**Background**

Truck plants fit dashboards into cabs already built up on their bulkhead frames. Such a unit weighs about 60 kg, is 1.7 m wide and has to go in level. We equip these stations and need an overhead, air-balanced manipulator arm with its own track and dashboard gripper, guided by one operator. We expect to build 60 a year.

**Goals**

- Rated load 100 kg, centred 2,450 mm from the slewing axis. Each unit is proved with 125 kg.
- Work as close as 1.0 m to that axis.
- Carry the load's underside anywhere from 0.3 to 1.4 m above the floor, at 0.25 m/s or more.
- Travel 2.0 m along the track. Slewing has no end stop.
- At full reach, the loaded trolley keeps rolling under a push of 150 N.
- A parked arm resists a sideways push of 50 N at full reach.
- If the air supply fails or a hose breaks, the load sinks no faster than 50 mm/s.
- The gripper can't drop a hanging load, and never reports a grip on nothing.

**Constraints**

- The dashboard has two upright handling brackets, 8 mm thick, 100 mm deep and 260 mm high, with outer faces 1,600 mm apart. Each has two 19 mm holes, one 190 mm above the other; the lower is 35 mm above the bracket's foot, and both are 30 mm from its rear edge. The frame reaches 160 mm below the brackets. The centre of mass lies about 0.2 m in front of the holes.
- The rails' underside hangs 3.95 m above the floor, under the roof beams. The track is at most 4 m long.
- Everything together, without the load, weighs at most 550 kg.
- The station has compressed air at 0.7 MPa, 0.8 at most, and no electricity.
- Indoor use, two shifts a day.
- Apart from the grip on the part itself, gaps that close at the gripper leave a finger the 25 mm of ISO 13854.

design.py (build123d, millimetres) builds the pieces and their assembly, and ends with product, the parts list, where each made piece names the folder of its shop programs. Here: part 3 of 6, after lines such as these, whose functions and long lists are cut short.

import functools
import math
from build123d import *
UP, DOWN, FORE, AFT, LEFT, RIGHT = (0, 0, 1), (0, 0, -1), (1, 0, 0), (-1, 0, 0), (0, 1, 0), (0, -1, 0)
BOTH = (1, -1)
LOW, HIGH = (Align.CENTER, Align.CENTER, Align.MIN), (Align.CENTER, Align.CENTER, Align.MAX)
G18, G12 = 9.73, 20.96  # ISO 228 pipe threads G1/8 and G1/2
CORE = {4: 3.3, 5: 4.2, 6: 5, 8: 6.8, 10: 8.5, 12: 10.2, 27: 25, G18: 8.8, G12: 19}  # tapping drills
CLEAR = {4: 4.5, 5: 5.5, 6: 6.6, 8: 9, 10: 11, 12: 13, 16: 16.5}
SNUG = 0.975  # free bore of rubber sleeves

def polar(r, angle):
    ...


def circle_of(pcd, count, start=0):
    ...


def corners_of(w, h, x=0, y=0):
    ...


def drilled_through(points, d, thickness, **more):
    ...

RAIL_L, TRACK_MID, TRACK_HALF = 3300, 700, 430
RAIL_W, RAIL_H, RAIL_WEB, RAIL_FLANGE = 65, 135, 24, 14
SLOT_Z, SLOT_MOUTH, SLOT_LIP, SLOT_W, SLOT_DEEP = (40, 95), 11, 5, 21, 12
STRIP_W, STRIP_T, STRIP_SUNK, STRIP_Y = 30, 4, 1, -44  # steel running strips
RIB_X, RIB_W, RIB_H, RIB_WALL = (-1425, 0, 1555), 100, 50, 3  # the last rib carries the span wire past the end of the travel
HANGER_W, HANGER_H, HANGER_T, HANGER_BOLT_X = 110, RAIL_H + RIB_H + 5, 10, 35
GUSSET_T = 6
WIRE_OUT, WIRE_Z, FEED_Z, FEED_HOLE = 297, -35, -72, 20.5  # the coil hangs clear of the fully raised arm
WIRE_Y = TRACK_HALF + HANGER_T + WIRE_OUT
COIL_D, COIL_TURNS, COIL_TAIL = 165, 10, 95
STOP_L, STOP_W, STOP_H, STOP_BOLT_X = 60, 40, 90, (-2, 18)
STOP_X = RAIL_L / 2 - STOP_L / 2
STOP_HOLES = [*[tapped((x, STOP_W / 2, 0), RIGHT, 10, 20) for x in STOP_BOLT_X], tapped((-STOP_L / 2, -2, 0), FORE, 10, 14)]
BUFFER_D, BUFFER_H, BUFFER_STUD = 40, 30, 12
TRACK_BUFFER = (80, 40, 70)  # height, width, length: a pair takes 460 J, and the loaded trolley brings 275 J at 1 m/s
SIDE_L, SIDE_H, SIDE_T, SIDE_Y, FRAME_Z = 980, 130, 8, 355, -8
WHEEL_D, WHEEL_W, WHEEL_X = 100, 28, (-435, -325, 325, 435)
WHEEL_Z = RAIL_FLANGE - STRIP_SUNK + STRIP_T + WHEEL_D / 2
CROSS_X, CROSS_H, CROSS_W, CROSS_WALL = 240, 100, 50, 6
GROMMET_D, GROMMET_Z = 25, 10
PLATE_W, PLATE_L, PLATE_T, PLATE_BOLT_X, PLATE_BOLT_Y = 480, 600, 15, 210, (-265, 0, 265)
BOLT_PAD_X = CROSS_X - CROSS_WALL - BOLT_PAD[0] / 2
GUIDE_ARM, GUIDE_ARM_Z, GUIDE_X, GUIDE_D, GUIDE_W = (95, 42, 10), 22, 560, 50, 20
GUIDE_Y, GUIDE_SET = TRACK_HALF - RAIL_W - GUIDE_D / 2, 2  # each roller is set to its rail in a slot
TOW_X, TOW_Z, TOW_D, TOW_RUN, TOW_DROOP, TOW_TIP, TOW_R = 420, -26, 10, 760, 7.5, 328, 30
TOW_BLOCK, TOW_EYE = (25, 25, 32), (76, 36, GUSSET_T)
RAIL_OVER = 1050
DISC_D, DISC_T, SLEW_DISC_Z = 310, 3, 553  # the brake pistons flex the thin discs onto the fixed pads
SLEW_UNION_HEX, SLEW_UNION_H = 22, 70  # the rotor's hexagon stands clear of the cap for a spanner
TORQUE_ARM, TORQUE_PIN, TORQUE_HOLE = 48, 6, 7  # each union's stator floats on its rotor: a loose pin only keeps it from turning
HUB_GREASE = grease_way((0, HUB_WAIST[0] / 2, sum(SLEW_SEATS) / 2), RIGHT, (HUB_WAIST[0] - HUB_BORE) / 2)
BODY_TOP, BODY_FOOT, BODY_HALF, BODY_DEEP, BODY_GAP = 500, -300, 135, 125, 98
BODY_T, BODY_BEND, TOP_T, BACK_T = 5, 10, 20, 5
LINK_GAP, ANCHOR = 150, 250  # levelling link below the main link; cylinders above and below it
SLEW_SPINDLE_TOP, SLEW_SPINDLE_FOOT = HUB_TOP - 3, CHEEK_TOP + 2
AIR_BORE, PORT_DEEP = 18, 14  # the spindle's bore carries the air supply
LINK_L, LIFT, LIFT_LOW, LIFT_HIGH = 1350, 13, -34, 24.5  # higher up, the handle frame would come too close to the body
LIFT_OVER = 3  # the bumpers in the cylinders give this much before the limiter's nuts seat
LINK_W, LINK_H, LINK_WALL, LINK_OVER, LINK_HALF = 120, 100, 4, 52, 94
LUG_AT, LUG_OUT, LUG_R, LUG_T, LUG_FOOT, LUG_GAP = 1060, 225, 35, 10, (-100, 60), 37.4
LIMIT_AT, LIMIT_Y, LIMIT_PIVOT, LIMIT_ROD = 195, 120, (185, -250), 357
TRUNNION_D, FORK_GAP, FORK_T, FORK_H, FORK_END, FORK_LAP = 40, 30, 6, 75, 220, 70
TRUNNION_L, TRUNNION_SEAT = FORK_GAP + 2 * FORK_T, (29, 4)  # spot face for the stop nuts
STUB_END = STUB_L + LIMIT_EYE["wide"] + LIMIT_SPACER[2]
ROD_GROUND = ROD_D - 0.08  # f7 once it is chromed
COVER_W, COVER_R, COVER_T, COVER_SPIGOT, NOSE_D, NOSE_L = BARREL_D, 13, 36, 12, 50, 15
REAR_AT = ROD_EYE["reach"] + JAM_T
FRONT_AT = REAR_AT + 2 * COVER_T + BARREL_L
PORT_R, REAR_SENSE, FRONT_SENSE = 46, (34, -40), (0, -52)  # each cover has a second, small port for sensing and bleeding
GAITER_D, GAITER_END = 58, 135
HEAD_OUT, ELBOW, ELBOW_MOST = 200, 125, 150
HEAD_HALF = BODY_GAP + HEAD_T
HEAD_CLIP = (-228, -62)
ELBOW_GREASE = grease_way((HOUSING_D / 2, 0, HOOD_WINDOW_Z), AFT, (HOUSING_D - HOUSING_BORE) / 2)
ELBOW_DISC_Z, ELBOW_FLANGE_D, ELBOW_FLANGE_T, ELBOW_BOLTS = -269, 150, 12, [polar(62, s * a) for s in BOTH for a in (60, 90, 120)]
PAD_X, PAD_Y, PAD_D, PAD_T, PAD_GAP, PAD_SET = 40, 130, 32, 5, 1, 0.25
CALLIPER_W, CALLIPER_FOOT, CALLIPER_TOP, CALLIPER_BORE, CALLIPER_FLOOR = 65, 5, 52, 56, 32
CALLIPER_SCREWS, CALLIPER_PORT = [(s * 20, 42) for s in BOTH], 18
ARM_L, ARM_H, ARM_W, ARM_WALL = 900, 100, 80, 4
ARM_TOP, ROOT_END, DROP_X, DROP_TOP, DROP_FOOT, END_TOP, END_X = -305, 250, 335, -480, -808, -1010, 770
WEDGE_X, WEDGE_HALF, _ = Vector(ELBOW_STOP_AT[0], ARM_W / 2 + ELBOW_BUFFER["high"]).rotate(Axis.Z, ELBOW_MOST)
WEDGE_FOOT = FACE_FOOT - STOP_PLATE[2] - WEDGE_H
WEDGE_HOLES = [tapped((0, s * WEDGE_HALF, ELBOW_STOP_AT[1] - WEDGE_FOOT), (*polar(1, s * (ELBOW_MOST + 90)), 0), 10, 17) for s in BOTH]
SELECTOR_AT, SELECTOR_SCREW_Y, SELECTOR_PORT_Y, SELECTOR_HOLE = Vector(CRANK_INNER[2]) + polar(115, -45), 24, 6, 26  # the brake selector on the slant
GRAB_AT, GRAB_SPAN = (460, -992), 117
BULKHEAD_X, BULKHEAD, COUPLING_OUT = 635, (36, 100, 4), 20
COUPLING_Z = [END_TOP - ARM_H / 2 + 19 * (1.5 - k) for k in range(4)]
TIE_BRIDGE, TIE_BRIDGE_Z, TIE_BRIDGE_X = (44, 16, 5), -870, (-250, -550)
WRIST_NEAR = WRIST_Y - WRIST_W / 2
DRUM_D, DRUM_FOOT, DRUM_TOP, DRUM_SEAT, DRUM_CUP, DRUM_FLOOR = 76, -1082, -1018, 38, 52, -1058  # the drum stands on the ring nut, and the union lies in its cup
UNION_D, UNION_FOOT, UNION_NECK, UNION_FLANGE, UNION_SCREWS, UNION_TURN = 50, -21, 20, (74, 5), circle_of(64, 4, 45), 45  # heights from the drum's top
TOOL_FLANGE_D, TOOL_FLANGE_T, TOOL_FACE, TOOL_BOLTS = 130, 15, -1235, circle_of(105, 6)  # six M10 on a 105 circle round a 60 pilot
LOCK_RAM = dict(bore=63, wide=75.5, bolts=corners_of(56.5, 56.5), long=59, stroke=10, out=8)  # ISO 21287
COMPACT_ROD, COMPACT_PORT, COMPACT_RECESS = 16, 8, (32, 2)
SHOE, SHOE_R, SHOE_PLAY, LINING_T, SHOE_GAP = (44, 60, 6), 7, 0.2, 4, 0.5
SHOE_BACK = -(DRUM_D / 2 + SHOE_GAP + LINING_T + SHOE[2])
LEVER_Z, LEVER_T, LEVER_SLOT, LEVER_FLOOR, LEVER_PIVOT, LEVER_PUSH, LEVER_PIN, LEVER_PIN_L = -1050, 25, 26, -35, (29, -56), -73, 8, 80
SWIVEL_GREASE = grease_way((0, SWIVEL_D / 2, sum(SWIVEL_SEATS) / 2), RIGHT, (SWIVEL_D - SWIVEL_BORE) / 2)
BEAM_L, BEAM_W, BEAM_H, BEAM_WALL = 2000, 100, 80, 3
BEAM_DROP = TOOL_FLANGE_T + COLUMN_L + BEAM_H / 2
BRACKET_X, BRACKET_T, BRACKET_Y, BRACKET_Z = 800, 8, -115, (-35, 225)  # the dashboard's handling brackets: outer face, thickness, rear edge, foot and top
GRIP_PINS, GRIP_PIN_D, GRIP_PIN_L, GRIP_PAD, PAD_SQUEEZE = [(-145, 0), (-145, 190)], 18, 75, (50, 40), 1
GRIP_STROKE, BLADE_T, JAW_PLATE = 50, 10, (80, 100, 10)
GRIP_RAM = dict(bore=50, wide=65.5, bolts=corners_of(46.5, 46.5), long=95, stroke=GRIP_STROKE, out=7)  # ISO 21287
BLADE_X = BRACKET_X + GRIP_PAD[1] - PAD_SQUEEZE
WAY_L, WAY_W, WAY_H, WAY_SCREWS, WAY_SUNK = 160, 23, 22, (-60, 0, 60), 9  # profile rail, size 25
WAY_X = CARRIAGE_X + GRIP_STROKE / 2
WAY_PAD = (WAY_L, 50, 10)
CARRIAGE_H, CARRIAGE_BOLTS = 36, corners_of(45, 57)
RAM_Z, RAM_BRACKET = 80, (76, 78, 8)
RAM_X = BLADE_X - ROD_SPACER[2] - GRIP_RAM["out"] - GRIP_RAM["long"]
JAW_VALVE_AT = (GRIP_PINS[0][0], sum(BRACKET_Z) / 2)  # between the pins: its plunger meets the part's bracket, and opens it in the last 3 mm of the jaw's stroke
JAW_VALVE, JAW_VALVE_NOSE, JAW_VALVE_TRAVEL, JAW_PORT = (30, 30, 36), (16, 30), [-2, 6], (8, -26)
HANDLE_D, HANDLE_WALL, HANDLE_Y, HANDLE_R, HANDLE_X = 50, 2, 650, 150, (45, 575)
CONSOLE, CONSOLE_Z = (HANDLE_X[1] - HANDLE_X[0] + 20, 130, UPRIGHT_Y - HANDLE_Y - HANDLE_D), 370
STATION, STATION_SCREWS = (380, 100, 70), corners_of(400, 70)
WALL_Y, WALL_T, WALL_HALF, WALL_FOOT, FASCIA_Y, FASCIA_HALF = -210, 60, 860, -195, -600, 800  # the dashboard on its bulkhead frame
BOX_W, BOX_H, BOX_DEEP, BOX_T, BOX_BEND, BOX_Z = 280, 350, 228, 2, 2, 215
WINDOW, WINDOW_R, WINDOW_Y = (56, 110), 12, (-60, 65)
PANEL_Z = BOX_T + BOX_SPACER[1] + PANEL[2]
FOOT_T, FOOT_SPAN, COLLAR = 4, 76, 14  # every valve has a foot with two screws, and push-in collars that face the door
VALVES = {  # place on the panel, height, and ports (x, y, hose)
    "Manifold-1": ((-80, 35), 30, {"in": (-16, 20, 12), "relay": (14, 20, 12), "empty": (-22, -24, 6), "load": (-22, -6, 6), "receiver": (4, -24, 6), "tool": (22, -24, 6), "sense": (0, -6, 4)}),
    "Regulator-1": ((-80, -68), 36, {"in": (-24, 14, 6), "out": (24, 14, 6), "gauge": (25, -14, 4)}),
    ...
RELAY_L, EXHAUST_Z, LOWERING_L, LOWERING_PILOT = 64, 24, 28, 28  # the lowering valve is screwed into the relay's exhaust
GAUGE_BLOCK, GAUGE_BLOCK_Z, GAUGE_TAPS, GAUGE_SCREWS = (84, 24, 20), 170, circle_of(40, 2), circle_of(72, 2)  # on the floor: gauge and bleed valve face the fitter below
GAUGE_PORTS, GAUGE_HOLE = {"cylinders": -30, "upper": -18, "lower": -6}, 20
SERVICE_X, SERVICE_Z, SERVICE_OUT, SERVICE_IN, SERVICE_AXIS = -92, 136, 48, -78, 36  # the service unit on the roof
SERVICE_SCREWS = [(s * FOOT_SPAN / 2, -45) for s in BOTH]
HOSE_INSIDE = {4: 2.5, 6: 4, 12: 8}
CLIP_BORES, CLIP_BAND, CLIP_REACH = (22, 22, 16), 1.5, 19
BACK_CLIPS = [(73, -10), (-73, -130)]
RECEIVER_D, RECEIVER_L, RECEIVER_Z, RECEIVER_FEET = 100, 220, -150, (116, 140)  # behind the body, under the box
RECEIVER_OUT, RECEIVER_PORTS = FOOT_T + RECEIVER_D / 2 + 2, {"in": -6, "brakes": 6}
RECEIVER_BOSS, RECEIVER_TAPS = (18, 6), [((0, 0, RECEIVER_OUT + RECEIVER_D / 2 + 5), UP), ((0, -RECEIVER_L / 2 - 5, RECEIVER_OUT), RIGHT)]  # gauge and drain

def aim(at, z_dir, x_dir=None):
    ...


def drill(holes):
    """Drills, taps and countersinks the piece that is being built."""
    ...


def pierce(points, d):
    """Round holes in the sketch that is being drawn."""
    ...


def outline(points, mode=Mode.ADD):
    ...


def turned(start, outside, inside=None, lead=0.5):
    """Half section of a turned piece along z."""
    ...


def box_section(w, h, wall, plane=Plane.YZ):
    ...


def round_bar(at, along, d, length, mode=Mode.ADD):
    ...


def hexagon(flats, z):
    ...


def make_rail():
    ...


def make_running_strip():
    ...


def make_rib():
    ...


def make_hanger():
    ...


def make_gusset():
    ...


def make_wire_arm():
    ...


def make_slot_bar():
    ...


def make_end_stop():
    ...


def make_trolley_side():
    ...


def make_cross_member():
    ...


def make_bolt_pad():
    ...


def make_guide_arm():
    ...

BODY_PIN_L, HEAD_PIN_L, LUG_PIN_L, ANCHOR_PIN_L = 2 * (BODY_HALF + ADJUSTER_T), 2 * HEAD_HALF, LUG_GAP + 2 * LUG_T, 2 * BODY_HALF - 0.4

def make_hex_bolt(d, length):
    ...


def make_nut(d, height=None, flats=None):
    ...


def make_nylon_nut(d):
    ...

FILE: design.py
def make_inner_ring(bore, outer, wide):
    land, track = (bore + share * (outer - bore) for share in (0.32, 0.22))
    with BuildPart() as ring:
        revolve(turned(0, [(land, 0.3 * wide), (track, 0.7 * wide), (land, wide)], [(bore, wide)], 0.3), Axis.Z)
    return ring.part


def make_outer_ring(bore, outer, wide):
    balls, web, race = (bore + share * (outer - bore) + play for share, play in ((0.22, 0.06), (0.32, 0.6), (0.7, 0)))
    with BuildPart() as ring:
        revolve(turned(0, [(outer, wide)], [(race, 0.8), (web, 0.3 * wide + 0.05), (balls, 0.7 * wide - 0.05), (web, wide - 0.8), (race, wide)], 0.3), Axis.Z)
    return ring.part


def raceway(bore, outer, z):
    """Radius of a taper roller bearing's outer raceway, z from the cup's back."""
    return outer / 2 - 0.22 * (outer - bore) + z * math.tan(math.radians(15))


def make_taper_cup(bore, outer, wide, cup):
    with BuildPart() as ring:
        Cylinder(outer / 2, cup, align=LOW)
        Cone(raceway(bore, outer, 0), raceway(bore, outer, cup), cup, align=LOW, mode=Mode.SUBTRACT)
        chamfer(ring.edges().filter_by(GeomType.CIRCLE).group_by(Axis.Z)[0].sort_by(SortBy.RADIUS)[-1], 0.8)
    return ring.part


def make_taper_cone(bore, outer, wide, cup):
    rib = bore / 2 + 0.27 * (outer - bore)
    with BuildPart() as ring:
        with BuildSketch(Plane.XZ):
            outline([(bore / 2, 0), (bore / 2 + 3, 0), (raceway(bore, outer, 2) - 0.03, 2), (raceway(bore, outer, cup) - 0.03, cup), (rib, cup + 2), (rib, wide), (bore / 2 + 0.8, wide), (bore / 2, wide - 0.8)])
        revolve(axis=Axis.Z)
    return ring.part


def make_shaft_seal(shaft, outer, wide):
    r, room = shaft / 2, (outer - shaft) / 2
    with BuildPart() as seal:
        with BuildSketch(Plane.XZ):
            outline([(r + a * room, b * wide) for a, b in [(0.2, 0), (1, 0), (1, 1), (0.75, 1), (0.75, 0.28), (0.35, 0.28), (0.35, 0.9), (0.2, 0.9), (0, 0.7), (0, 0.6)]])
        revolve(axis=Axis.Z)
    return seal.part


RING_NUT_SLOT = (7, 3)


def make_tab_washer(nut, ring, outer, t, tab, inward, teeth):
    """Its inner tab lies in the spindle's keyway, and one tooth is bent up into a slot of the nut."""
    wide, bent, from_axis = tab - 0.2, nut[1] / 2 - RING_NUT_SLOT[1], (Align.MIN, Align.CENTER)
    with BuildPart() as washer:
        with BuildSketch():
            Circle(ring / 2)
            for k in range(teeth):
                Rectangle(outer / 2 if k else bent + t, RING_NUT_SLOT[0] - 0.2, rotation=360 * k / teeth, align=from_axis)
            pierce([(0, 0)], nut[0])
            with Locations((nut[0] / 2, 0)):
                Rectangle(2 * inward, wide)
        extrude(amount=t)
        with Locations((bent, 0, t)):
            Box(t, RING_NUT_SLOT[0] - 0.2, outer / 2 - bent - t, align=(*from_axis, Align.MIN))
    return washer.part


def make_ring_nut(thread, outer, high):
    with BuildPart() as nut:
        revolve(turned(0, [(outer, high)], [(thread, high)], 1), Axis.Z)
        with PolarLocations(outer / 2, 4):
            Box(2 * RING_NUT_SLOT[1], RING_NUT_SLOT[0], high, align=LOW, mode=Mode.SUBTRACT)
    return nut.part


def make_o_ring(bore, cord):
    with BuildPart() as ring:
        Torus((bore + cord) / 2, cord / 2)
    return ring.part


def make_rod_end(bore, ball, wide, eye, head, reach, neck, flats, thread, deep):
    with BuildPart() as end:
        Cylinder(head / 2, eye, rotation=(90, 0, 0))
        fillet(end.edges().filter_by(GeomType.CIRCLE), eye * 0.15)
        round_bar((0, 0, -reach), UP, neck, reach - 0.75 * head)
        with Locations((0, 0, -0.75 * head)):
            Cone(neck / 2, eye / 2 - 2, 0.35 * head, align=LOW)
        extrude(hexagon(flats, -reach), reach / 7)
        round_bar((0, 0, -reach), UP, thread, deep, Mode.SUBTRACT)
        Sphere(ball / 2 + 0.03, rotation=(90, 0, 0), mode=Mode.SUBTRACT)
        if eye > wide:
            for s in BOTH:
                round_bar((0, s * 0.4 * wide, 0), (0, s, 0), ball + 2, eye, Mode.SUBTRACT)
    return end.part


def make_rod_end_ball(bore, ball, wide, **_):
    with BuildPart() as part:
        Sphere(ball / 2)
        Box(ball, ball, wide, mode=Mode.INTERSECT)
        Cylinder(bore / 2, wide, mode=Mode.SUBTRACT)
    return part.part


def make_gaiter(length, folds=10):
    """A cuff on the cover's nose, folds, and a cuff on the rod."""
    step = (length - NOSE_L - 10) / (2 * folds)
    inner = [(SNUG * NOSE_D / 2, 0), *[((GAITER_D / 2 - 2 if k % 2 else SNUG * NOSE_D / 2), NOSE_L + k * step) for k in range(2 * folds)], (ROD_GROUND / 2, length - 8), (ROD_GROUND / 2, length)]
    with BuildPart() as gaiter:
        with BuildSketch(Plane.XZ):
            outline(inner + [(r + 2, z) for r, z in inner[::-1]])
        revolve(axis=Axis.Z)
    return gaiter.part


def make_buffer(d=BUFFER_D, high=BUFFER_H, thread=8, stud=BUFFER_STUD):
    with BuildPart() as buffer:
        Cylinder(d / 2, high, align=LOW)
        fillet(buffer.edges().sort_by(Axis.Z)[-1], 4)
        Cylinder(thread / 2, stud, align=HIGH)
    return buffer.part


def make_track_buffer():
    with BuildPart() as buffer:
        Box(*TRACK_BUFFER, align=LOW)
        fillet(buffer.edges().filter_by(Axis.Z), 4)
        Cylinder(5, BUFFER_STUD, align=HIGH)
    return buffer.part


def make_guide_stud():
    with BuildPart() as stud:
        revolve(turned(-2, [(30, 0), (24, GUIDE_W), (30, GUIDE_ARM_Z), (12, GUIDE_ARM_Z + 27)]), Axis.Z)
    return stud.part


def make_guide_roller():
    with BuildPart() as roller:
        revolve(turned(0.1, [(GUIDE_D, GUIDE_W - 0.1)], [(24.06, GUIDE_W - 0.1)], 1), Axis.Z)
    return roller.part


WIRE_L = RIB_X[-1] - RIB_X[0] + 40


def make_span_wire():
    with BuildPart() as wire:
        revolve(turned(0, [(6, 50), (4, WIRE_L - 50), (6, WIRE_L)]), Axis.Z)
    return wire.part


def make_round_plug(d, rim):
    with BuildPart() as plug:
        revolve(turned(-8, [(d + 1, 0), (rim, 2.5)], [(d - 5, 0), (0, 2.5)], 0.8), Axis.Z)
    return plug.part


def make_grommet(d, wall, opening):
    with BuildPart() as grommet:
        revolve(turned(-3, [(d + 5, 0), (d, wall), (d + 3, wall + 3)], [(opening, wall + 3)]), Axis.Z)
    return grommet.part

def make_window_edging():
    """Grips the back plate and the box's wall together."""
    wall = BACK_T + BOX_T
    with BuildPart() as edging:
        for out, z0, z1, mode in ((2, -1.5, 0, Mode.ADD), (0, 0, wall, Mode.ADD), (2, wall, wall + 1.5, Mode.ADD), (-1.5, -1.5, wall + 1.5, Mode.SUBTRACT)):
            with BuildSketch(Plane.XY.offset(z0)):
                RectangleRounded(WINDOW[0] + 2 * out, WINDOW[1] + 2 * out, WINDOW_R + out)
            extrude(amount=z1 - z0, mode=mode)
    return edging.part


def make_brake_shoe():
    """A flat-backed lining whose face has the drum's radius."""
    with BuildPart() as shoe:
        with BuildSketch():
            RectangleRounded(*SHOE[:2], SHOE_R)
        extrude(amount=DRUM_D / 2)
        round_bar((0, -SHOE[1], LINING_T + DRUM_D / 2), LEFT, DRUM_D, 2 * SHOE[1], Mode.SUBTRACT)
    return shoe.part


def make_tube_plug(w, h, wall):
    with BuildPart() as plug:
        with BuildSketch():
            RectangleRounded(w, h, 2 * wall)
        extrude(amount=4)
        extrude(box_section(w - 2 * wall, h - 2 * wall, wall / 2, Plane.XY), -10)
    return plug.part


def make_grab_handle():
    with BuildPart() as handle:
        with BuildSketch(Plane.XZ) as side:
            Rectangle(GRAB_SPAN + 20, 40, align=(Align.CENTER, Align.MIN))
            fillet(side.vertices().group_by(Axis.Y)[-1], 16)
            RectangleRounded(GRAB_SPAN - 22, 58, 10, mode=Mode.SUBTRACT)
        extrude(amount=11, both=True)
        with Locations(*[(s * GRAB_SPAN / 2, 0, 40) for s in BOTH]):
            CounterBoreHole(CLEAR[6] / 2, 5.5, 30)
    return handle.part


def make_way():
    with BuildPart() as way:
        Box(WAY_L, WAY_W, WAY_H, align=LOW)
        with Locations(*[(0, s * WAY_W / 2, 13) for s in BOTH]):
            Box(WAY_L, 6, 6, mode=Mode.SUBTRACT)
        with Locations(*[(x, 0, WAY_H) for x in WAY_SCREWS]):
            CounterBoreHole(3.5, 5.5, WAY_SUNK)
    return way.part


def make_carriage():
    with BuildPart() as carriage:
        with Locations((0, 0, CARRIAGE_H)):
            Box(58, 70, 14, align=HIGH)
        with Locations((0, 0, 5.5)):
            Box(84, 47, 29, align=LOW)
        Box(84, WAY_W + 0.1, WAY_H + 0.05, align=LOW, mode=Mode.SUBTRACT)
        with Locations(*[(0, s * WAY_W / 2, 13) for s in BOTH]):
            Box(84, 5.9, 5.9)
        for x, y in CARRIAGE_BOLTS:
            round_bar((x, y, CARRIAGE_H), DOWN, 8, 14, Mode.SUBTRACT)
    return carriage.part


# ======== Air parts

def make_compact_cylinder(bore, wide, bolts, long, **_):
    with BuildPart() as body:
        with BuildSketch():
            RectangleRounded(wide, wide, 6)
            pierce(bolts, CORE[8])
            with Locations((wide / 2, 0), (-wide / 2, 0), (0, wide / 2)):
                Rectangle(6, 6, mode=Mode.SUBTRACT)  # sensor grooves
        extrude(amount=long)
        for x, y in bolts:
            round_bar((x, y, 0), UP, 8, 16, Mode.SUBTRACT)
        for z in (COMPACT_PORT, long - COMPACT_PORT):
            round_bar((0, -wide / 2, z), LEFT, G18, 7.5, Mode.SUBTRACT)
        round_bar((0, 0, 0), UP, *COMPACT_RECESS, Mode.SUBTRACT)
        round_bar((0, 0, 2 * COMPACT_PORT), UP, COMPACT_ROD + 0.1, long, Mode.SUBTRACT)
        round_bar((0, 0, 2 * COMPACT_PORT), UP, bore, long - 4 * COMPACT_PORT, Mode.SUBTRACT)
    return body.part


def make_compact_rod(bore, long, stroke, out, **_):
    with BuildPart() as rod:
        revolve(turned(2 * COMPACT_PORT, [(bore - 0.1, long - stroke - 2 * COMPACT_PORT), (COMPACT_ROD, long + out)]), Axis.Z)
        round_bar((0, 0, long + out), DOWN, 10, 16, Mode.SUBTRACT)
    return rod.part


SMALL_ELBOW = dict(thread=G18, stud=6, flats=13, high=16, out=20, hose=6)
SENSE_ELBOW = dict(thread=G18, stud=6, flats=13, high=12, out=18, hose=4)
LARGE_ELBOW = dict(thread=G12, stud=10, flats=24, high=26, out=32, hose=12)
CHECK_L, CHECK_PILOT, FUSE_L, BRANCH_H, JAW_CHECK_H = 44, 21, 48, 32, 46


def make_elbow_fitting(thread, stud, flats, high, out, hose):
    with BuildPart() as fitting:
        extrude(hexagon(flats, 0), 6)
        Cylinder(thread / 2, stud, align=HIGH)
        Cylinder(flats / 2 - 0.5, high + hose, align=LOW)
        round_bar((0, 0, high), FORE, 1.7 * hose, out)
        round_bar((0, 0, -stud), UP, 0.7 * hose, stud + high, Mode.SUBTRACT)
        round_bar((-2, 0, high), FORE, 0.6 * hose, out + 2, Mode.SUBTRACT)
    return fitting.part


def make_branched_elbow(top):
    """A small elbow with a 4 mm collar on its head."""
    with BuildPart() as fitting:
        add(make_elbow_fitting(**SMALL_ELBOW))
        revolve(turned(SMALL_ELBOW["high"] + 4, [(11, top - 8), (8, top)], [(0, top - 8), (HOSE_INSIDE[4], top)], 0.3), Axis.Z)
    return fitting.part


def make_port_plug():
    with BuildPart() as plug:
        revolve(turned(-SMALL_ELBOW["stud"], [(G18, 0), (14, 3)]), Axis.Z)
        extrude(hexagon(5, 3), -5, mode=Mode.SUBTRACT)
    return plug.part


def make_gauge():
    with BuildPart() as gauge:
        revolve(turned(-SMALL_ELBOW["stud"], [(G18, 14), (40, 36)], [(0, 34), (36, 36)]), Axis.Z)
        extrude(hexagon(14, 0), 14)
    return gauge.part


def make_bleed_valve():
    with BuildPart() as valve:
        revolve(turned(-SMALL_ELBOW["stud"], [(G18, 16), (5, 21), (13, 26)]), Axis.Z)
        extrude(hexagon(14, 0), 16)
    return valve.part


STRAIGHT_L = 16


def make_straight_fitting(length, thread, stud, flats, hose, **_):
    with BuildPart() as fitting:
        extrude(hexagon(flats, 0), length - 5)
        Cylinder(thread / 2, stud, align=HIGH)
        Cylinder(0.85 * hose, length, align=LOW)
        Hole(0.3 * hose)
    return fitting.part


def make_hose_clip(bore):
    with BuildPart() as clip:
        with BuildSketch(Plane.XZ):
            with Locations((CLIP_REACH, 0)):
                Rectangle(CLIP_REACH + 7, CLIP_BAND, align=(Align.MAX, Align.MIN))
            with Locations((CLIP_REACH, bore / 2 + CLIP_BAND + 0.1)):
                Circle(bore / 2 + CLIP_BAND - 0.1)
                Circle(bore / 2, mode=Mode.SUBTRACT)
        extrude(amount=6, both=True)
        Cylinder(CLEAR[5] / 2, CLIP_BAND, align=LOW, mode=Mode.SUBTRACT)
    return clip.part


def make_banjo_check(stud, high, out, **_):
    with BuildPart() as valve:
        extrude(hexagon(27, 0), 6)
        revolve(turned(-stud, [(G12, 0), (26, high + 15), (16, high + CHECK_PILOT + 6)], [(8, high + 4), (0, high + CHECK_PILOT + 6)]), Axis.Z)
        round_bar((6, 0, high), FORE, 25, out - 6)
        round_bar((0, 0, high + CHECK_PILOT), FORE, 9, out)
        round_bar((out, 0, high), AFT, G12, PORT_DEEP, Mode.SUBTRACT)
        round_bar((0, 0, high), FORE, 7.5, out, Mode.SUBTRACT)
    return valve.part


def make_straight_check(stud, **_):
    with BuildPart() as valve:
        extrude(hexagon(27, 0), CHECK_L)
        Cylinder(G12 / 2, stud, align=HIGH)
        round_bar((0, 0, 20), FORE, 11, CHECK_PILOT + 6)
        round_bar((CHECK_PILOT, 0, 20), UP, 9, CHECK_L - 20)
        round_bar((0, 0, CHECK_L), DOWN, G12, PORT_DEEP, Mode.SUBTRACT)
        Hole(4)
    return valve.part


def make_silencer(thread, stud, flats, **_):
    with BuildPart() as silencer:
        extrude(hexagon(flats, 0), 5)
        Cylinder(thread / 2, stud, align=HIGH)
        Cone(0.45 * flats, 0.35 * flats, 10, align=LOW)
        Hole(thread / 8)
    return silencer.part


def make_bulkhead_union(thread, flats, half):
    with BuildPart() as union:
        extrude(hexagon(flats, 0), 6)
        Cylinder(thread / 2, 2 * half - 8)
        Cylinder(thread / 2 - 1, 2 * half)
        Hole(thread / 5)
    return union.part


FEED_UNION, COUPLING = (20, 24, 26), (12, 15, 30)


def make_spiral_hose(length):
    """Runs along x from one union to the other; its turns hang on the span wire."""
    r, wound, middle = COIL_D / 2 + 6, length - 2 * COIL_TAIL, WIRE_Z - FEED_Z + 3 - COIL_D / 2
    with BuildPart() as hose:
        with BuildLine():
            turns = Spline(*[(COIL_TAIL + wound * k / (8 * COIL_TURNS + 2), y, z + middle) for k in range(8 * COIL_TURNS + 3) for z, y in [polar(r, 135 + 45 * k)]])
            Spline((0, 0, 0), turns @ 0, tangents=(FORE, turns % 0))
            Spline(turns @ 1, (length, 0, 0), tangents=(turns % 1, FORE))
        with BuildSketch(Plane.YZ):
            Circle(6)
        sweep()
    return hose.part


def torque_arm(z, pin):
    """On the stator that is being built: an arm along x, with a pin that points down."""
    with BuildSketch(Plane.XY.offset(z)) as arm:
        SlotCenterPoint((TORQUE_ARM / 2, 0), (TORQUE_ARM, 0), 2 * TORQUE_PIN)
    extrude(arm.sketch, FOOT_T)
    round_bar((TORQUE_ARM, 0, z), DOWN, TORQUE_PIN, pin)


def make_slew_union():
    with BuildPart() as stator:
        revolve(turned(0.1, [(48, SLEW_UNION_H - COLLAR), (21, SLEW_UNION_H)]), Axis.Z)
        torque_arm(1, 20)
        Cylinder(13.03, 40, align=LOW, mode=Mode.SUBTRACT)
        round_bar((0, 0, 9.95), UP, 34.06, 10.1, Mode.SUBTRACT)  # its bearing
        Hole(3.6)
    return stator.part


def make_slew_union_rotor():
    with BuildPart() as rotor:
        revolve(turned(-12, [(G12, 0), (26, SLEW_UNION_HEX + 10), (34, SLEW_UNION_HEX + 20), (26, SLEW_UNION_HEX + 39.9)]), Axis.Z)
        extrude(hexagon(27, 0), SLEW_UNION_HEX)
        Hole(4.5)
    return rotor.part


UNION_INLETS, UNION_OUTLETS = [(5.5, 5), (-5.5, 5), (11, -5), (0, -5), (-11, -5), (-14.5, 4.5)], [*circle_of(18, 5), (0, 0)]
UNION_HEAD, UNION_COLLARS, UNION_INLET_L, UNION_OUTLET_L = (40, 26), (10, 10, 10, 10, 10, 7), 26, 8
UNION_INLET_Z = UNION_NECK + UNION_HEAD[1] / 2


def make_tool_union():
    with BuildPart() as stator:
        revolve(turned(UNION_FOOT + 4.1, [(26, 6), (34, 14), (26, UNION_NECK + 0.1), (UNION_HEAD[0], UNION_NECK + UNION_HEAD[1])]), Axis.Z)  # with its bearing
        torque_arm(UNION_NECK + 1, 12)
        for (y, z), d in zip(UNION_INLETS, UNION_COLLARS):
            round_bar(Vector(0, y, UNION_INLET_Z + z).rotate(Axis.Z, -UNION_TURN), (*polar(1, 180 - UNION_TURN), 0), d, UNION_INLET_L)
    return stator.part


def make_tool_union_rotor():
    with BuildPart() as rotor:
        revolve(turned(UNION_FOOT, [(UNION_D, -4), (DRUM_CUP - 0.05, 0), UNION_FLANGE, (UNION_D, UNION_NECK)], [(0, UNION_FOOT + 4), (26.06, 5.95), (34.06, 14.05), (26.06, UNION_NECK)]), Axis.Z)
        drill(drilled_through(UNION_SCREWS, CLEAR[5], UNION_FLANGE[1]))
        for (x, y), d in zip(UNION_OUTLETS, UNION_COLLARS):
            round_bar((x, y, UNION_FOOT), DOWN, d, UNION_OUTLET_L)  # push-in collars
    return rotor.part


def valve_foot_and_ports(copy, length):
    _, high, ports = VALVES[copy]
    with BuildSketch() as foot:
        RectangleRounded(FOOT_SPAN + 12, length, 4)
        pierce([(s * FOOT_SPAN / 2, 0) for s in BOTH], CLEAR[5])
    extrude(foot.sketch, FOOT_T)
    for x, y, hose in ports.values():
        round_bar((x, y, high - 6), UP, 1.7 * hose + 1, COLLAR + 6)
        round_bar((x, y, high), UP, 0.6 * hose, COLLAR, Mode.SUBTRACT)


def make_block_valve(copy, length):
    with BuildPart() as valve:
        Box(FOOT_SPAN - 14, length, VALVES[copy][1], align=LOW)
        fillet(valve.edges().filter_by(Axis.Z), 4)
        valve_foot_and_ports(copy, length - 10)
    return valve.part


def make_relay():
    with BuildPart() as relay:
        add(make_block_valve("Relay-1", RELAY_L))
        round_bar((0, RELAY_L / 2, EXHAUST_Z), RIGHT, G12, PORT_DEEP, Mode.SUBTRACT)
    return relay.part


def make_lowering_valve():
    with BuildPart() as valve:
        extrude(hexagon(27, 0), LOWERING_L)
        revolve(turned(-LARGE_ELBOW["stud"], [(G12, 0), (22, LOWERING_L + 10)]), Axis.Z)  # stud and silencer
        round_bar((0, 0, LOWERING_L / 2), LEFT, 8, LOWERING_PILOT)
    return valve.part


def make_gauge_block():
    with BuildPart() as block:
        Box(*GAUGE_BLOCK, align=HIGH)
        for points, d in ((GAUGE_TAPS, G18), (GAUGE_SCREWS, 5)):
            with Locations(*points):
                Hole(d / 2, 10)
        for x in GAUGE_PORTS.values():
            round_bar((x, 0, -GAUGE_BLOCK[2]), DOWN, 8, COLLAR)
    return block.part


def make_regulator():
    with BuildPart() as regulator:
        Box(FOOT_SPAN - 14, 46, VALVES["Regulator-1"][1], align=LOW)
        revolve(turned(0, [(38, 58), (20, 64), (32, 84)], lead=2), Axis.Z)  # spring bonnet and knob
        valve_foot_and_ports("Regulator-1", 30)
    return regulator.part


def make_reservoir():
    with BuildPart() as reservoir:
        Cylinder(31, VALVES["Reservoir-1"][1], align=LOW)
        fillet(reservoir.edges().sort_by(Axis.Z)[-1], 8)
        valve_foot_and_ports("Reservoir-1", 30)
    return reservoir.part


def make_receiver():
    """It lies along y on two feet; the push-in collars point up."""
    with BuildPart() as receiver:
        round_bar((0, -RECEIVER_L / 2, RECEIVER_OUT), LEFT, RECEIVER_D, RECEIVER_L)
        fillet(receiver.edges().filter_by(GeomType.CIRCLE), 25)
        with Locations(*[(0, s * RECEIVER_FEET[1] / 2) for s in BOTH]):
            Box(RECEIVER_FEET[0] + 16, 20, FOOT_T, align=LOW)
            Box(RECEIVER_D / 2, 20, RECEIVER_OUT / 2, align=LOW)
        drill(drilled_through(corners_of(*RECEIVER_FEET), CLEAR[5], FOOT_T))
        for x in RECEIVER_PORTS.values():
            round_bar((x, RECEIVER_L / 2, RECEIVER_OUT), LEFT, 11, COLLAR)
        for place, out in RECEIVER_TAPS:
            round_bar(place, -Vector(out), *RECEIVER_BOSS)
            round_bar(place, -Vector(out), G18, 8, Mode.SUBTRACT)
    return receiver.part


def make_brake_selector():
    """A push-pull valve by the grab handle; its collars point into the forearm."""
    with BuildPart() as selector:
        with BuildSketch():
            RectangleRounded(24, 2 * SELECTOR_SCREW_Y + 12, 4)
            pierce([(0, s * SELECTOR_SCREW_Y) for s in BOTH], CLEAR[5])
        extrude(amount=FOOT_T)
        Box(40, 30, 26, align=LOW)
        round_bar((20, 0, 17), FORE, 8, 8)
        round_bar((28, 0, 17), FORE, 20, 12)
        for s in BOTH:
            round_bar((0, s * SELECTOR_PORT_Y, 0), DOWN, 10, COLLAR)
    return selector.part


def make_service_unit():
    """Shut-off valve and filter regulator with gauge in a row along z; y is up."""
    with BuildPart() as unit:
        round_bar((0, SERVICE_AXIS, SERVICE_IN), UP, 22, SERVICE_OUT - SERVICE_IN)
        with Locations((0, 0, SERVICE_SCREWS[0][1])):
            Box(FOOT_SPAN + 12, FOOT_T, 24, align=(Align.CENTER, Align.MIN, Align.CENTER))
            Box(36, SERVICE_AXIS + 18, 30, align=(Align.CENTER, Align.MIN, Align.CENTER))
        with Locations((0, SERVICE_AXIS + 22, SERVICE_SCREWS[0][1] - 20)):
            Box(14, 8, 64)
        with Locations((0, SERVICE_AXIS, 0)):
            Box(52, 44, 52)
        round_bar((0, -70, 0), LEFT, 42, 90)  # bowl
        round_bar((0, SERVICE_AXIS, 0), LEFT, 34, 48)  # knob
        round_bar((0, SERVICE_AXIS, 0), AFT, 40, 44)  # gauge
        round_bar((0, 12, SERVICE_OUT), LEFT, 36, SERVICE_AXIS + 8)
        round_bar((0, -COLLAR, SERVICE_OUT), LEFT, 21, 30)
        for x, z in SERVICE_SCREWS:
            round_bar((x, 0, z), LEFT, CLEAR[5], FOOT_T, Mode.SUBTRACT)
    return unit.part


STATION_PORTS = {"open 2": -167, "shut 2": -149, "ask 2": -131, "proof 2": -113, "supply": -79, "load": -61, "empty": -43, "brake": -25, "trim": -7, "clear": 11,
                 "proof 1": 113, "ask 1": 131, "open 1": 149, "shut 1": 167}


def make_button_box():
    """The two-hand buttons, up, down, stop, brake selector and grip selector on the front; the ports point down."""
    with BuildPart() as station:
        Box(*STATION, align=LOW)
        fillet(station.edges().filter_by(Axis.Z), 8)
        with BuildSketch():
            RectangleRounded(STATION[0] + 36, STATION[1] - 10, 5)
            pierce(STATION_SCREWS, CLEAR[5])
        extrude(amount=FOOT_T)
        for x, d, high in ((-155, 30, 12), (-100, 24, 10), (-55, 24, 10), (0, 40, 26), (55, 24, 20), (100, 24, 20), (155, 30, 12)):
            round_bar((x, 0, STATION[2]), UP, d, high)
        for x in STATION_PORTS.values():
            round_bar((-x, -STATION[1] / 2, STATION[2] / 2), RIGHT, 11, COLLAR)
    return station.part


JAW_SPOOL = (14, -18, -14)  # diameter, from, to


def make_jaw_valve():
    """Its threaded nose passes through the jaw arm; its collars point along x."""
    d, start, end = JAW_SPOOL
    with BuildPart() as valve:
        Box(*JAW_VALVE, align=HIGH)
        fillet(valve.edges().filter_by(Axis.Z), 3)
        round_bar((0, 0, 0), UP, *JAW_VALVE_NOSE)
        for s in BOTH:
            round_bar((JAW_VALVE[0] / 2, s * JAW_PORT[0], JAW_PORT[1]), FORE, 8, COLLAR)
        round_bar((0, 0, start + JAW_VALVE_TRAVEL[0]), UP, d + 0.1, end - start + JAW_VALVE_TRAVEL[1] - JAW_VALVE_TRAVEL[0], Mode.SUBTRACT)
        round_bar((0, 0, end), UP, 8.1, JAW_VALVE_NOSE[1] - end, Mode.SUBTRACT)
    return valve.part


def make_jaw_plunger():
    d, start, end = JAW_SPOOL
    with BuildPart() as plunger:
        revolve(turned(start, [(d, end), (8, BLADE_X + BLADE_T - BRACKET_X)]), Axis.Z)
    return plunger.part


# ======== The load: a light truck's dashboard on its bulkhead frame, in the gripper's frame

def front_block(x0, x1, z0, z1, y0, y1, r, mode=Mode.ADD):
    with BuildSketch(Plane.XZ.offset(-y1)) as face:
        with Locations(((x0 + x1) / 2, (z0 + z1) / 2)):
            RectangleRounded(x1 - x0, z1 - z0, r)
    extrude(face.sketch, y1 - y0, mode=mode)


def make_dashboard_frame():
    front = WALL_Y - WALL_T
    with BuildPart() as frame:
        with BuildSketch(Plane.XZ.offset(-WALL_Y)) as wall:
            outline([(-WALL_HALF, -165), (-350, -165), (-340, 85), (290, 85), (350, WALL_FOOT), (WALL_HALF, WALL_FOOT), (WALL_HALF, 410), (-WALL_HALF, 410)])
            fillet(wall.vertices(), 55)
        extrude(amount=WALL_T)
        for x0, x1 in ((-805, -570), (-535, -415), (385, 770)):
            front_block(x0, x1, -105, 190, front, WALL_Y, 25, Mode.SUBTRACT)
        front_block(-180, 230, -105, 100, front - 20, WALL_Y, 12)  # heater case
        front_block(400, 620, -110, 50, front - 50, WALL_Y - 10, 25)  # pedal box
        front_block(440, 640, 40, 200, front - 10, WALL_Y - 10, 10)
        front_block(-790, -670, 20, 200, front - 10, WALL_Y - 10, 10)  # fuse carrier
        front_block(-810, -410, -25, 5, front + 10, WALL_Y - 10, 5)
        for s in BOTH:
            front_block(*sorted((s * BRACKET_X, s * (BRACKET_X - BRACKET_T))), *BRACKET_Z, WALL_Y - 5, BRACKET_Y, 1)  # handling brackets
            for y, z in GRIP_PINS:
                round_bar((s * BRACKET_X, y, z), (-s, 0, 0), GRIP_PIN_D + 1, BRACKET_T, Mode.SUBTRACT)
    return frame.part


FASCIA_FOOT, TRIM_Y = 175, FASCIA_Y + 28
STEERING_AT, STEERING_WAY, STEERING_L = (545, FASCIA_Y + 20, 320), (0, -0.6, 0.8), 170


@functools.cache
def make_dashboard_fascia():
    back = WALL_Y - WALL_T
    with BuildPart() as fascia:
        with BuildSketch(Plane.YZ) as side:
            outline([(back, 205), (back - 60, 205), (FASCIA_Y + 15, FASCIA_FOOT), (FASCIA_Y, 300), (FASCIA_Y + 15, 410), (FASCIA_Y + 130, 485), (back, 505)])
            fillet([v for v in side.vertices() if v.X < back - 100 and v.Y > 250], 80)
        extrude(amount=FASCIA_HALF, both=True)
        with BuildSketch():
            RectangleRounded(2 * FASCIA_HALF - 2, -2 * FASCIA_Y + 10, 70)
        extrude(amount=600, mode=Mode.INTERSECT)
        front_block(-15, 235, FASCIA_FOOT + 10, 400, FASCIA_Y - 15, back - 70, 20)  # centre stack
        front_block(60, 380, 380, 530, FASCIA_Y + 35, back - 30, 45)  # radio pod
        front_block(440, 650, 150, 420, FASCIA_Y - 20, FASCIA_Y + 130, 30, Mode.SUBTRACT)  # well for the steering column
        for x0, x1, z0, z1 in ((-392, -387, 170, 420), (-390, -16, 286, 291), (-790, -16, 392, 397), (670, 760, 215, 220), (670, 760, 275, 280)):
            front_block(x0, x1, z0, z1, FASCIA_Y - 5, FASCIA_Y + 22, 1, Mode.SUBTRACT)  # lid seams
        for x in (310, 700):
            front_block(x - 13, x + 13, 338, 382, FASCIA_Y, FASCIA_Y + 40, 4)  # rocker switches
        round_bar((750, FASCIA_Y + 50, 355), RIGHT, 50, 54)  # light switch
        front_block(FASCIA_HALF - 22, FASCIA_HALF + 10, 200, 320, FASCIA_Y + 35, FASCIA_Y + 65, 5, Mode.SUBTRACT)  # side vent
    return fascia.part


def make_dashboard_hood():
    with BuildPart() as hood:
        with BuildSketch(Plane.XZ.offset(-FASCIA_Y - 40)):
            with Locations((570, 430)):
                Ellipse(205, 145)
                Rectangle(420, 150, align=(Align.CENTER, Align.MAX), mode=Mode.SUBTRACT)
        extrude(amount=-240)
        with BuildSketch(Plane.XZ.offset(-FASCIA_Y - 40)):
            with Locations((570, 430)):
                Ellipse(185, 128)
        extrude(amount=-70, mode=Mode.SUBTRACT)
        for x in (480, 670):
            round_bar((x, FASCIA_Y + 115, 490), RIGHT, 84, 18)  # dials
        add(make_dashboard_fascia(), mode=Mode.SUBTRACT)
    return hood.part


def make_dashboard_column():
    with BuildPart() as column:
        front_block(490, 600, 200, 400, FASCIA_Y + 10, FASCIA_Y + 130, 20)
        round_bar(STEERING_AT, STEERING_WAY, 90, STEERING_L)
        for s in BOTH:
            round_bar(Vector(STEERING_AT) + Vector(STEERING_WAY) * (STEERING_L - 35), (s, 0, 0.45), 24, 220)  # stalks
    return column.part


def make_dashboard_trim():
    with BuildPart() as trim:
        with BuildSketch(Plane.XZ.offset(-TRIM_Y)):
            outline([(-770, 412), (60, 425), (60, 482), (-260, 482), (-770, 446)])
        extrude(amount=-100)
        add(make_dashboard_fascia(), mode=Mode.SUBTRACT)
    return trim.part


def make_dashboard_loom():
    start = (510, FASCIA_Y + 10, 285)
    with BuildPart() as loom:
        with BuildLine():
            FilletPolyline(start, (510, FASCIA_Y - 35, 285), (420, FASCIA_Y - 25, 255), (440, FASCIA_Y - 20, 140), (720, FASCIA_Y + 10, 135), (720, WALL_Y - 85, 125), (705, WALL_Y - 85, -80), radius=30)
        with BuildSketch(Plane(start, z_dir=RIGHT)):
            Circle(10)
        sweep()
    return loom.part


def make_dashboard_panel(w, h, knobs, slots):
    with BuildPart() as panel:
        with BuildSketch():
            RectangleRounded(w, h, 10)
        extrude(amount=8)
        for x, y, d in knobs:
            round_bar((x, y, 0), UP, d, 22)
        for y, long, high in slots:
            with Locations((0, y, 8)):
                Box(long, high, 8, mode=Mode.SUBTRACT)
    return panel.part



PIVOT_Z = BEAM_DROP - WALL_FOOT - TOOL_FACE - polar(LINK_L, LIFT)[1]  # z = 0 is the load's underside; the rails hang about 4 m over the shop floor
TRACK = Pos(0, 0, PIVOT_Z + RAIL_OVER)
HUB = Pos(0, 0, PIVOT_Z)
BODY = HUB * Rot(0, 0, -90)
LINK = BODY * Rot(0, -LIFT, 0)
BARS = BODY * Pos(0, 0, -LINK_GAP) * Rot(0, -LIFT, 0)
HEAD = LINK * Pos(LINK_L, 0, 0) * Rot(0, LIFT, 0) * Pos(HEAD_OUT, 0, 0)
ARM = HEAD * Rot(0, 0, ELBOW)
WRIST = ARM * Pos(ARM_L, 0, 0)
SWIVEL = WRIST * Rot(0, 0, 90 - ELBOW)
TOOL = SWIVEL * Pos(0, 0, TOOL_FACE - BEAM_DROP)
BOX = BODY * aim((-BODY_DEEP, 0, BOX_Z), AFT, RIGHT)
SERVICE = BOX * Pos(SERVICE_X, BOX_H / 2 + BOX_T, SERVICE_Z)
BRAKES = [BODY * Pos(PAD_X, PAD_Y, SLEW_DISC_Z) * Rot(0, 180, 0), HEAD * Pos(-PAD_X, PAD_Y, ELBOW_DISC_Z)]
LOCK = WRIST * aim((LEVER_PUSH, WRIST_NEAR - LOCK_RAM["long"], LEVER_Z), LEFT, AFT)
SHOE_SEAT = WRIST * aim((0, SHOE_BACK, LEVER_Z), LEFT, FORE)
SELECTOR = ARM * aim((SELECTOR_AT.X, 0, SELECTOR_AT.Y), (1, 0, 1), (1, 0, -1))
RECEIVER = BOX * Pos(0, RECEIVER_Z - BOX_Z, 0)
GAUGE_SEAT = BOX * aim((0, -BOX_H / 2, GAUGE_BLOCK_Z), RIGHT, FORE)
GAUGES, BLEEDS = ([GAUGE_SEAT * Pos(*point), RECEIVER * aim(*tap)] for point, tap in zip(GAUGE_TAPS, RECEIVER_TAPS))
EXHAUST = BOX * Pos(*VALVES["Relay-1"][0], PANEL_Z) * aim((0, RELAY_L / 2, EXHAUST_Z), LEFT, AFT)
SLEW_STATOR = HUB * Pos(0, 0, SLEW_SPINDLE_TOP + SLEW_UNION_HEX)
WEDGE = HEAD * Pos(WEDGE_X, 0, WEDGE_FOOT)
FORK_FACE = BODY * aim((LIMIT_PIVOT[0], BODY_HALF + FORK_T, LIMIT_PIVOT[1]), LEFT, FORE)
JAW_VALVES = [TOOL * aim((s * (BLADE_X + BLADE_T), *JAW_VALVE_AT), (-s, 0, 0), LEFT) for s in BOTH]
RAMS = [TOOL * aim((s * RAM_X, 0, RAM_Z), (s, 0, 0), (0, -s, 0)) for s in BOTH]
WAYS = [TOOL * aim((s * WAY_X, -BEAM_W / 2 - WAY_PAD[2], 0), RIGHT, (s, 0, 0)) for s in BOTH]
DESK = TOOL * aim((sum(HANDLE_X) / 2, HANDLE_Y + HANDLE_D / 2 + CONSOLE[2], CONSOLE_Z), LEFT, AFT)
RAILS = [TRACK * Pos(TRACK_MID, s * TRACK_HALF, 0) * Rot(0, 0, 90 - 90 * s) for s in BOTH]
HANGERS = [TRACK * Pos(TRACK_MID + x, s * TRACK_HALF, 0) * Rot(0, 0, 90 - 90 * s) for x in RIB_X for s in BOTH]
STOPS = [rail * Pos(e * STOP_X, -RAIL_WEB - STOP_W / 2, RAIL_H / 2) * Rot(0, 90 - 90 * e, 0) for rail in RAILS for e in BOTH]
AXLES = [TRACK * aim((x, s * SIDE_Y, WHEEL_Z), (0, s, 0), FORE) for s in BOTH for x in WHEEL_X]
GUIDES = [TRACK * Pos(e * GUIDE_X, s * GUIDE_Y, 0) for s in BOTH for e in BOTH]
FEED_X = (TRACK_MID + RIB_X[0] + GUSSET_T / 2, TOW_X - TOW_D / 2 - TOW_EYE[2])
FEEDS = [TRACK * aim((x, WIRE_Y, FEED_Z), (s, 0, 0)) for x, s in zip(FEED_X, BOTH)]
SUPPLY = BODY * aim((0, 0, SLEW_SPINDLE_FOOT), DOWN, (-1, 1, 0))
BRAKE_PORTS = [brake * aim((0, CALLIPER_PORT, CALLIPER_TOP), UP, FORE) for brake in BRAKES]
LOCK_PORT, LOCK_VENT = (LOCK * aim((0, -LOCK_RAM["wide"] / 2, z), RIGHT, FORE) for z in (COMPACT_PORT, LOCK_RAM["long"] - COMPACT_PORT))
COUPLINGS = [ARM * aim((BULKHEAD_X, -ARM_W / 2 - COUPLING_OUT, z), FORE, LEFT) for z in COUPLING_Z]
GRIP_PORTS = [ram * aim((0, -GRIP_RAM["wide"] / 2, z), RIGHT, (-s, 0, -1)) for ram, s in zip(RAMS, BOTH) for z in (COMPACT_PORT, GRIP_RAM["long"] - COMPACT_PORT)]
BRIDGES = [ARM * aim((DROP_X + ARM_WALL, 0, TIE_BRIDGE_Z), RIGHT, DOWN), *[TOOL * Pos(x, BEAM_W / 2, 0) * Rot(0, 180, 0) for x in TIE_BRIDGE_X]]
CLIPS = [HEAD * aim((HEAD_CLIP[0], HEAD_HALF, HEAD_CLIP[1]), LEFT, (1, 0, -1)), *[BODY * aim((BACK_T - BODY_DEEP, y, z), FORE, (0, -y, 0)) for y, z in BACK_CLIPS]]


def strut(anchor, on_link, lift=LIFT):
    """Length and slope of the line from a point of the body to a point of the main link."""
    line = Vector(on_link).rotate(Axis.Z, lift) - Vector(anchor)
    return line.length, math.degrees(math.atan2(line.Y, line.X))


def strut_range(anchor, on_link, which):
    now = strut(anchor, on_link)[which]
    values = [strut(anchor, on_link, lift)[which] - now for lift in [*range(LIFT_LOW, math.ceil(LIFT_HIGH)), LIFT_HIGH]]
    return [round(min(values) - 0.01, 2), round(max(values) + 0.01, 2)]


CYLINDERS, LIMITER = [((0, s * ANCHOR), (LUG_AT, s * LUG_OUT)) for s in BOTH], (LIMIT_PIVOT, (LIMIT_AT, 0))
BARRELS = [BODY * Pos(0, 0, ends[0][1]) * Rot(0, 90 - strut(*ends)[1], 0) for ends in CYLINDERS]  # z along the rod, x downward
FRONTS = [barrel * Pos(0, 0, FRONT_AT) * Rot(0, 180, 0) for barrel in BARRELS]
RODS = [barrel * Pos(0, 0, strut(*ends)[0]) for barrel, ends in zip(BARRELS, CYLINDERS)]
REAR_PORTS = [barrel * aim((PORT_R, 0, REAR_AT), DOWN, RIGHT) for barrel in BARRELS]
FRONT_PORTS = [front * aim((COVER_W / 2, 0, COVER_T / 2), FORE, UP) for front in FRONTS]
REAR_SENSES = [barrel * aim((*REAR_SENSE, REAR_AT), DOWN, RIGHT) for barrel in BARRELS]
FRONT_SENSES = [front * aim((0, -COVER_W / 2, COVER_T / 2), RIGHT, UP) for front in FRONTS]
GAITER_L = [strut(*ends)[0] - FRONT_AT - GAITER_END for ends in CYLINDERS]
TRUNNION = BODY * Pos(LIMIT_PIVOT[0], LIMIT_Y, LIMIT_PIVOT[1]) * Rot(0, 90 - strut(*LIMITER)[1], 0)
LIMIT = TRUNNION * Pos(0, 0, strut(*LIMITER)[0])
LIMIT_HIGH = TRUNNION_SEAT[1] - TRUNNION_D / 2 - strut(*LIMITER, LIFT_HIGH + LIFT_OVER)[0]  # the stop nuts, set for the full stroke: they back up the lower cylinder's bumper
PIVOTS = [BODY, BODY * Pos(0, 0, -LINK_GAP), HEAD * Pos(-HEAD_OUT, 0, 0), HEAD * Pos(-HEAD_OUT, 0, -LINK_GAP)]
ANCHORS, LUGS = [BODY * Pos(0, 0, s * ANCHOR) for s in BOTH], [LINK * Pos(LUG_AT, 0, s * LUG_OUT) for s in BOTH]
LINK_FACES = [LINK, LINK * Rot(180, 0, 0)]


def flanks(frames, y, x=0, z=0):
    """Places on the left and on the right of each frame, z outward."""
    return [frame * aim((x, s * y, z), (0, s, 0), FORE) for frame in frames for s in BOTH]


def upright(y0, y1, x=0, z=0):
    """Stands a flat piece up between two planes of y."""
    return Pos(x, max(y0, y1), z) * Rot(90, 0, 0)


def pattern(frames, points, z, way=UP):
    return [frame * aim((x, y, z), way, FORE) for frame in frames for x, y in points]


def at(frames, z, way=UP):
    return pattern(frames, [(0, 0)], z, way)


def mouth(frame, h):
    """On a hole, z outward."""
    return frame * aim(h["at"], -Vector(h["along"]))


def each(names, times):
    return [name for name in names for _ in range(times)]


PIN_ENDS = [*flanks(PIVOTS[:2], BODY_PIN_L / 2), *flanks(PIVOTS[2:], HEAD_PIN_L / 2), *flanks(LUGS, LUG_PIN_L / 2), flanks([LINK], LINK_W / 2 + STUB_END, LIMIT_AT)[0]]
ELBOW_STOPS = [mouth(WEDGE, h) for h in WEDGE_HOLES]
NIPPLES = [mouth(HUB, HUB_GREASE[0]), mouth(HEAD, ELBOW_GREASE[0]), mouth(WRIST, SWIVEL_GREASE[0])]
FUSES = [FRONT_PORTS[0] * aim((LARGE_ELBOW["out"], 0, LARGE_ELBOW["high"]), FORE, LEFT), REAR_PORTS[1] * Pos(0, 0, CHECK_L)]
WHEELS, ROLLERS = [f"wheel {k + 1}" for k in range(len(AXLES))], [f"guide roller {k + 1}" for k in range(len(GUIDES))]
TUBES, PISTONS, JAWS = ["upper barrel", "lower barrel"], ["upper piston", "lower piston"], ["right jaw", "left jaw"]
BRAKED, PLUNGERS = ["body", "head"], ["slew brake piston", "elbow brake piston"]
GRIPS, FEELERS = ["right grip", "left grip"], [f"{jaw} plunger" for jaw in JAWS]
BODIES, COPIES = {"track": []}, {}

def put(name, piece, body, places):
    """Copies of a piece, noted under their body (or one body for each)."""
    COPIES[name] = [f"{name}-{k + 1}" for k in range(len(places))]
    for copy, owner in zip(COPIES[name], [body] * len(places) if isinstance(body, str) else body, strict=True):
        BODIES.setdefault(owner, []).append(copy)
    return [place * piece for place in places]


if __name__ == "__main__":
    assembly = Compound(children=[
        *put("Rail", make_rail(), "track", RAILS),  # Rail
        *put("Running strip", make_running_strip(), "track", [rail * Pos(0, STRIP_Y, z) for rail in RAILS for z in (RAIL_FLANGE - STRIP_SUNK, RAIL_H - RAIL_FLANGE + STRIP_SUNK - STRIP_T)]),  # Running strip
        *put("Rib", make_rib(), "track", [TRACK * Pos(TRACK_MID + x, 0, RAIL_H + RIB_H / 2) * Rot(0, 0, 90) for x in RIB_X]),  # Rib
        *put("Hanger", make_hanger(), "track", [h * upright(0, HANGER_T, 0, HANGER_H / 2) for h in HANGERS]),  # Hanger
        *put("Gusset", make_gusset(), "track", [HANGERS[k] * aim((-GUSSET_T / 2, HANGER_T, 0), FORE, LEFT) for k in (1, 2, 3, 5)]),  # Gusset
        *put("Wire arm", make_wire_arm(), "track", [HANGERS[k] * aim((-GUSSET_T / 2, HANGER_T, 0), FORE, LEFT) for k in (0, 4)]),  # Wire arm
        *put("Slot bar", make_slot_bar(), "track", [h * upright(-SLOT_LIP, -SLOT_LIP, 0, z) for h in HANGERS for z in SLOT_Z]),  # Slot bar
        *put("Hanger bolt", make_hex_bolt(10, 25), "track", [h * aim((s * HANGER_BOLT_X, HANGER_T, z), LEFT) for h in HANGERS for z in SLOT_Z for s in BOTH]),  # Hanger bolt
        *put("End stop", make_end_stop(), "track", STOPS),  # End stop
        *put("End stop bolt", make_hex_bolt(10, 40), "track", [stop * aim((x, STOP_W / 2 + RAIL_WEB, 0), LEFT) for stop in STOPS for x in STOP_BOLT_X]),  # End stop bolt
        *put("Track buffer", make_track_buffer(), "track", [stop * aim(STOP_HOLES[-1]["at"], AFT, UP) for stop in STOPS]),  # Track buffer
        *put("Span wire", make_span_wire(), "track", [TRACK * aim((TRACK_MID + (RIB_X[0] + RIB_X[-1] - WIRE_L) / 2, WIRE_Y, WIRE_Z), FORE)]),  # Span wire
        *put("Span wire nut", make_nylon_nut(6), "track", [TRACK * aim((TRACK_MID + x + s * GUSSET_T / 2, WIRE_Y, WIRE_Z), (s, 0, 0)) for s, x in zip(BOTH, RIB_X[::-2])]),  # Span wire nut
        *put("Feed union", make_bulkhead_union(*FEED_UNION), ["track", "trolley"], FEEDS),  # Feed union
        *put("Feed union nut", make_nut(20, 5, 24), ["track", "trolley"], at(FEEDS, -GUSSET_T, DOWN)),  # Feed union nut
        *put("Spiral hose", make_spiral_hose(FEED_X[1] - FEED_X[0] - 2 * FEED_UNION[2]), "track", [TRACK * Pos(FEED_X[0] + FEED_UNION[2], WIRE_Y, FEED_Z)]),  # Spiral hose

        *put("Trolley side", make_trolley_side(), "trolley", [TRACK * upright(s * SIDE_Y, s * (SIDE_Y - SIDE_T), 0, FRAME_Z + SIDE_H / 2) for s in BOTH]),  # Trolley side
        *put("Cross member", make_cross_member(), "trolley", [TRACK * Pos(s * CROSS_X, 0, FRAME_Z + CROSS_H / 2) * Rot(0, 0, 90 * s) for s in BOTH]),  # Cross member
        *put("Bolt pad", make_bolt_pad(), "trolley", [TRACK * Rot(0, 0, turn) * Pos(BOLT_PAD_X, y, FRAME_Z + CROSS_WALL) for turn in (0, 180) for y in PLATE_BOLT_Y]),  # Bolt pad
        *put("Grommet", make_grommet(GROMMET_D, CROSS_WALL, 16), "trolley", [TRACK * aim((CROSS_X, 0, FRAME_Z + CROSS_H / 2 + GROMMET_Z), AFT)]),  # Grommet
        *put("Guide arm", make_guide_arm(), "trolley", [TRACK * Pos(e * (SIDE_L + GUIDE_ARM[0]) / 2, s * GUIDE_Y, GUIDE_ARM_Z) * Rot(0, 0, 90 - 90 * e) for s in BOTH for e in BOTH]),  # Guide arm
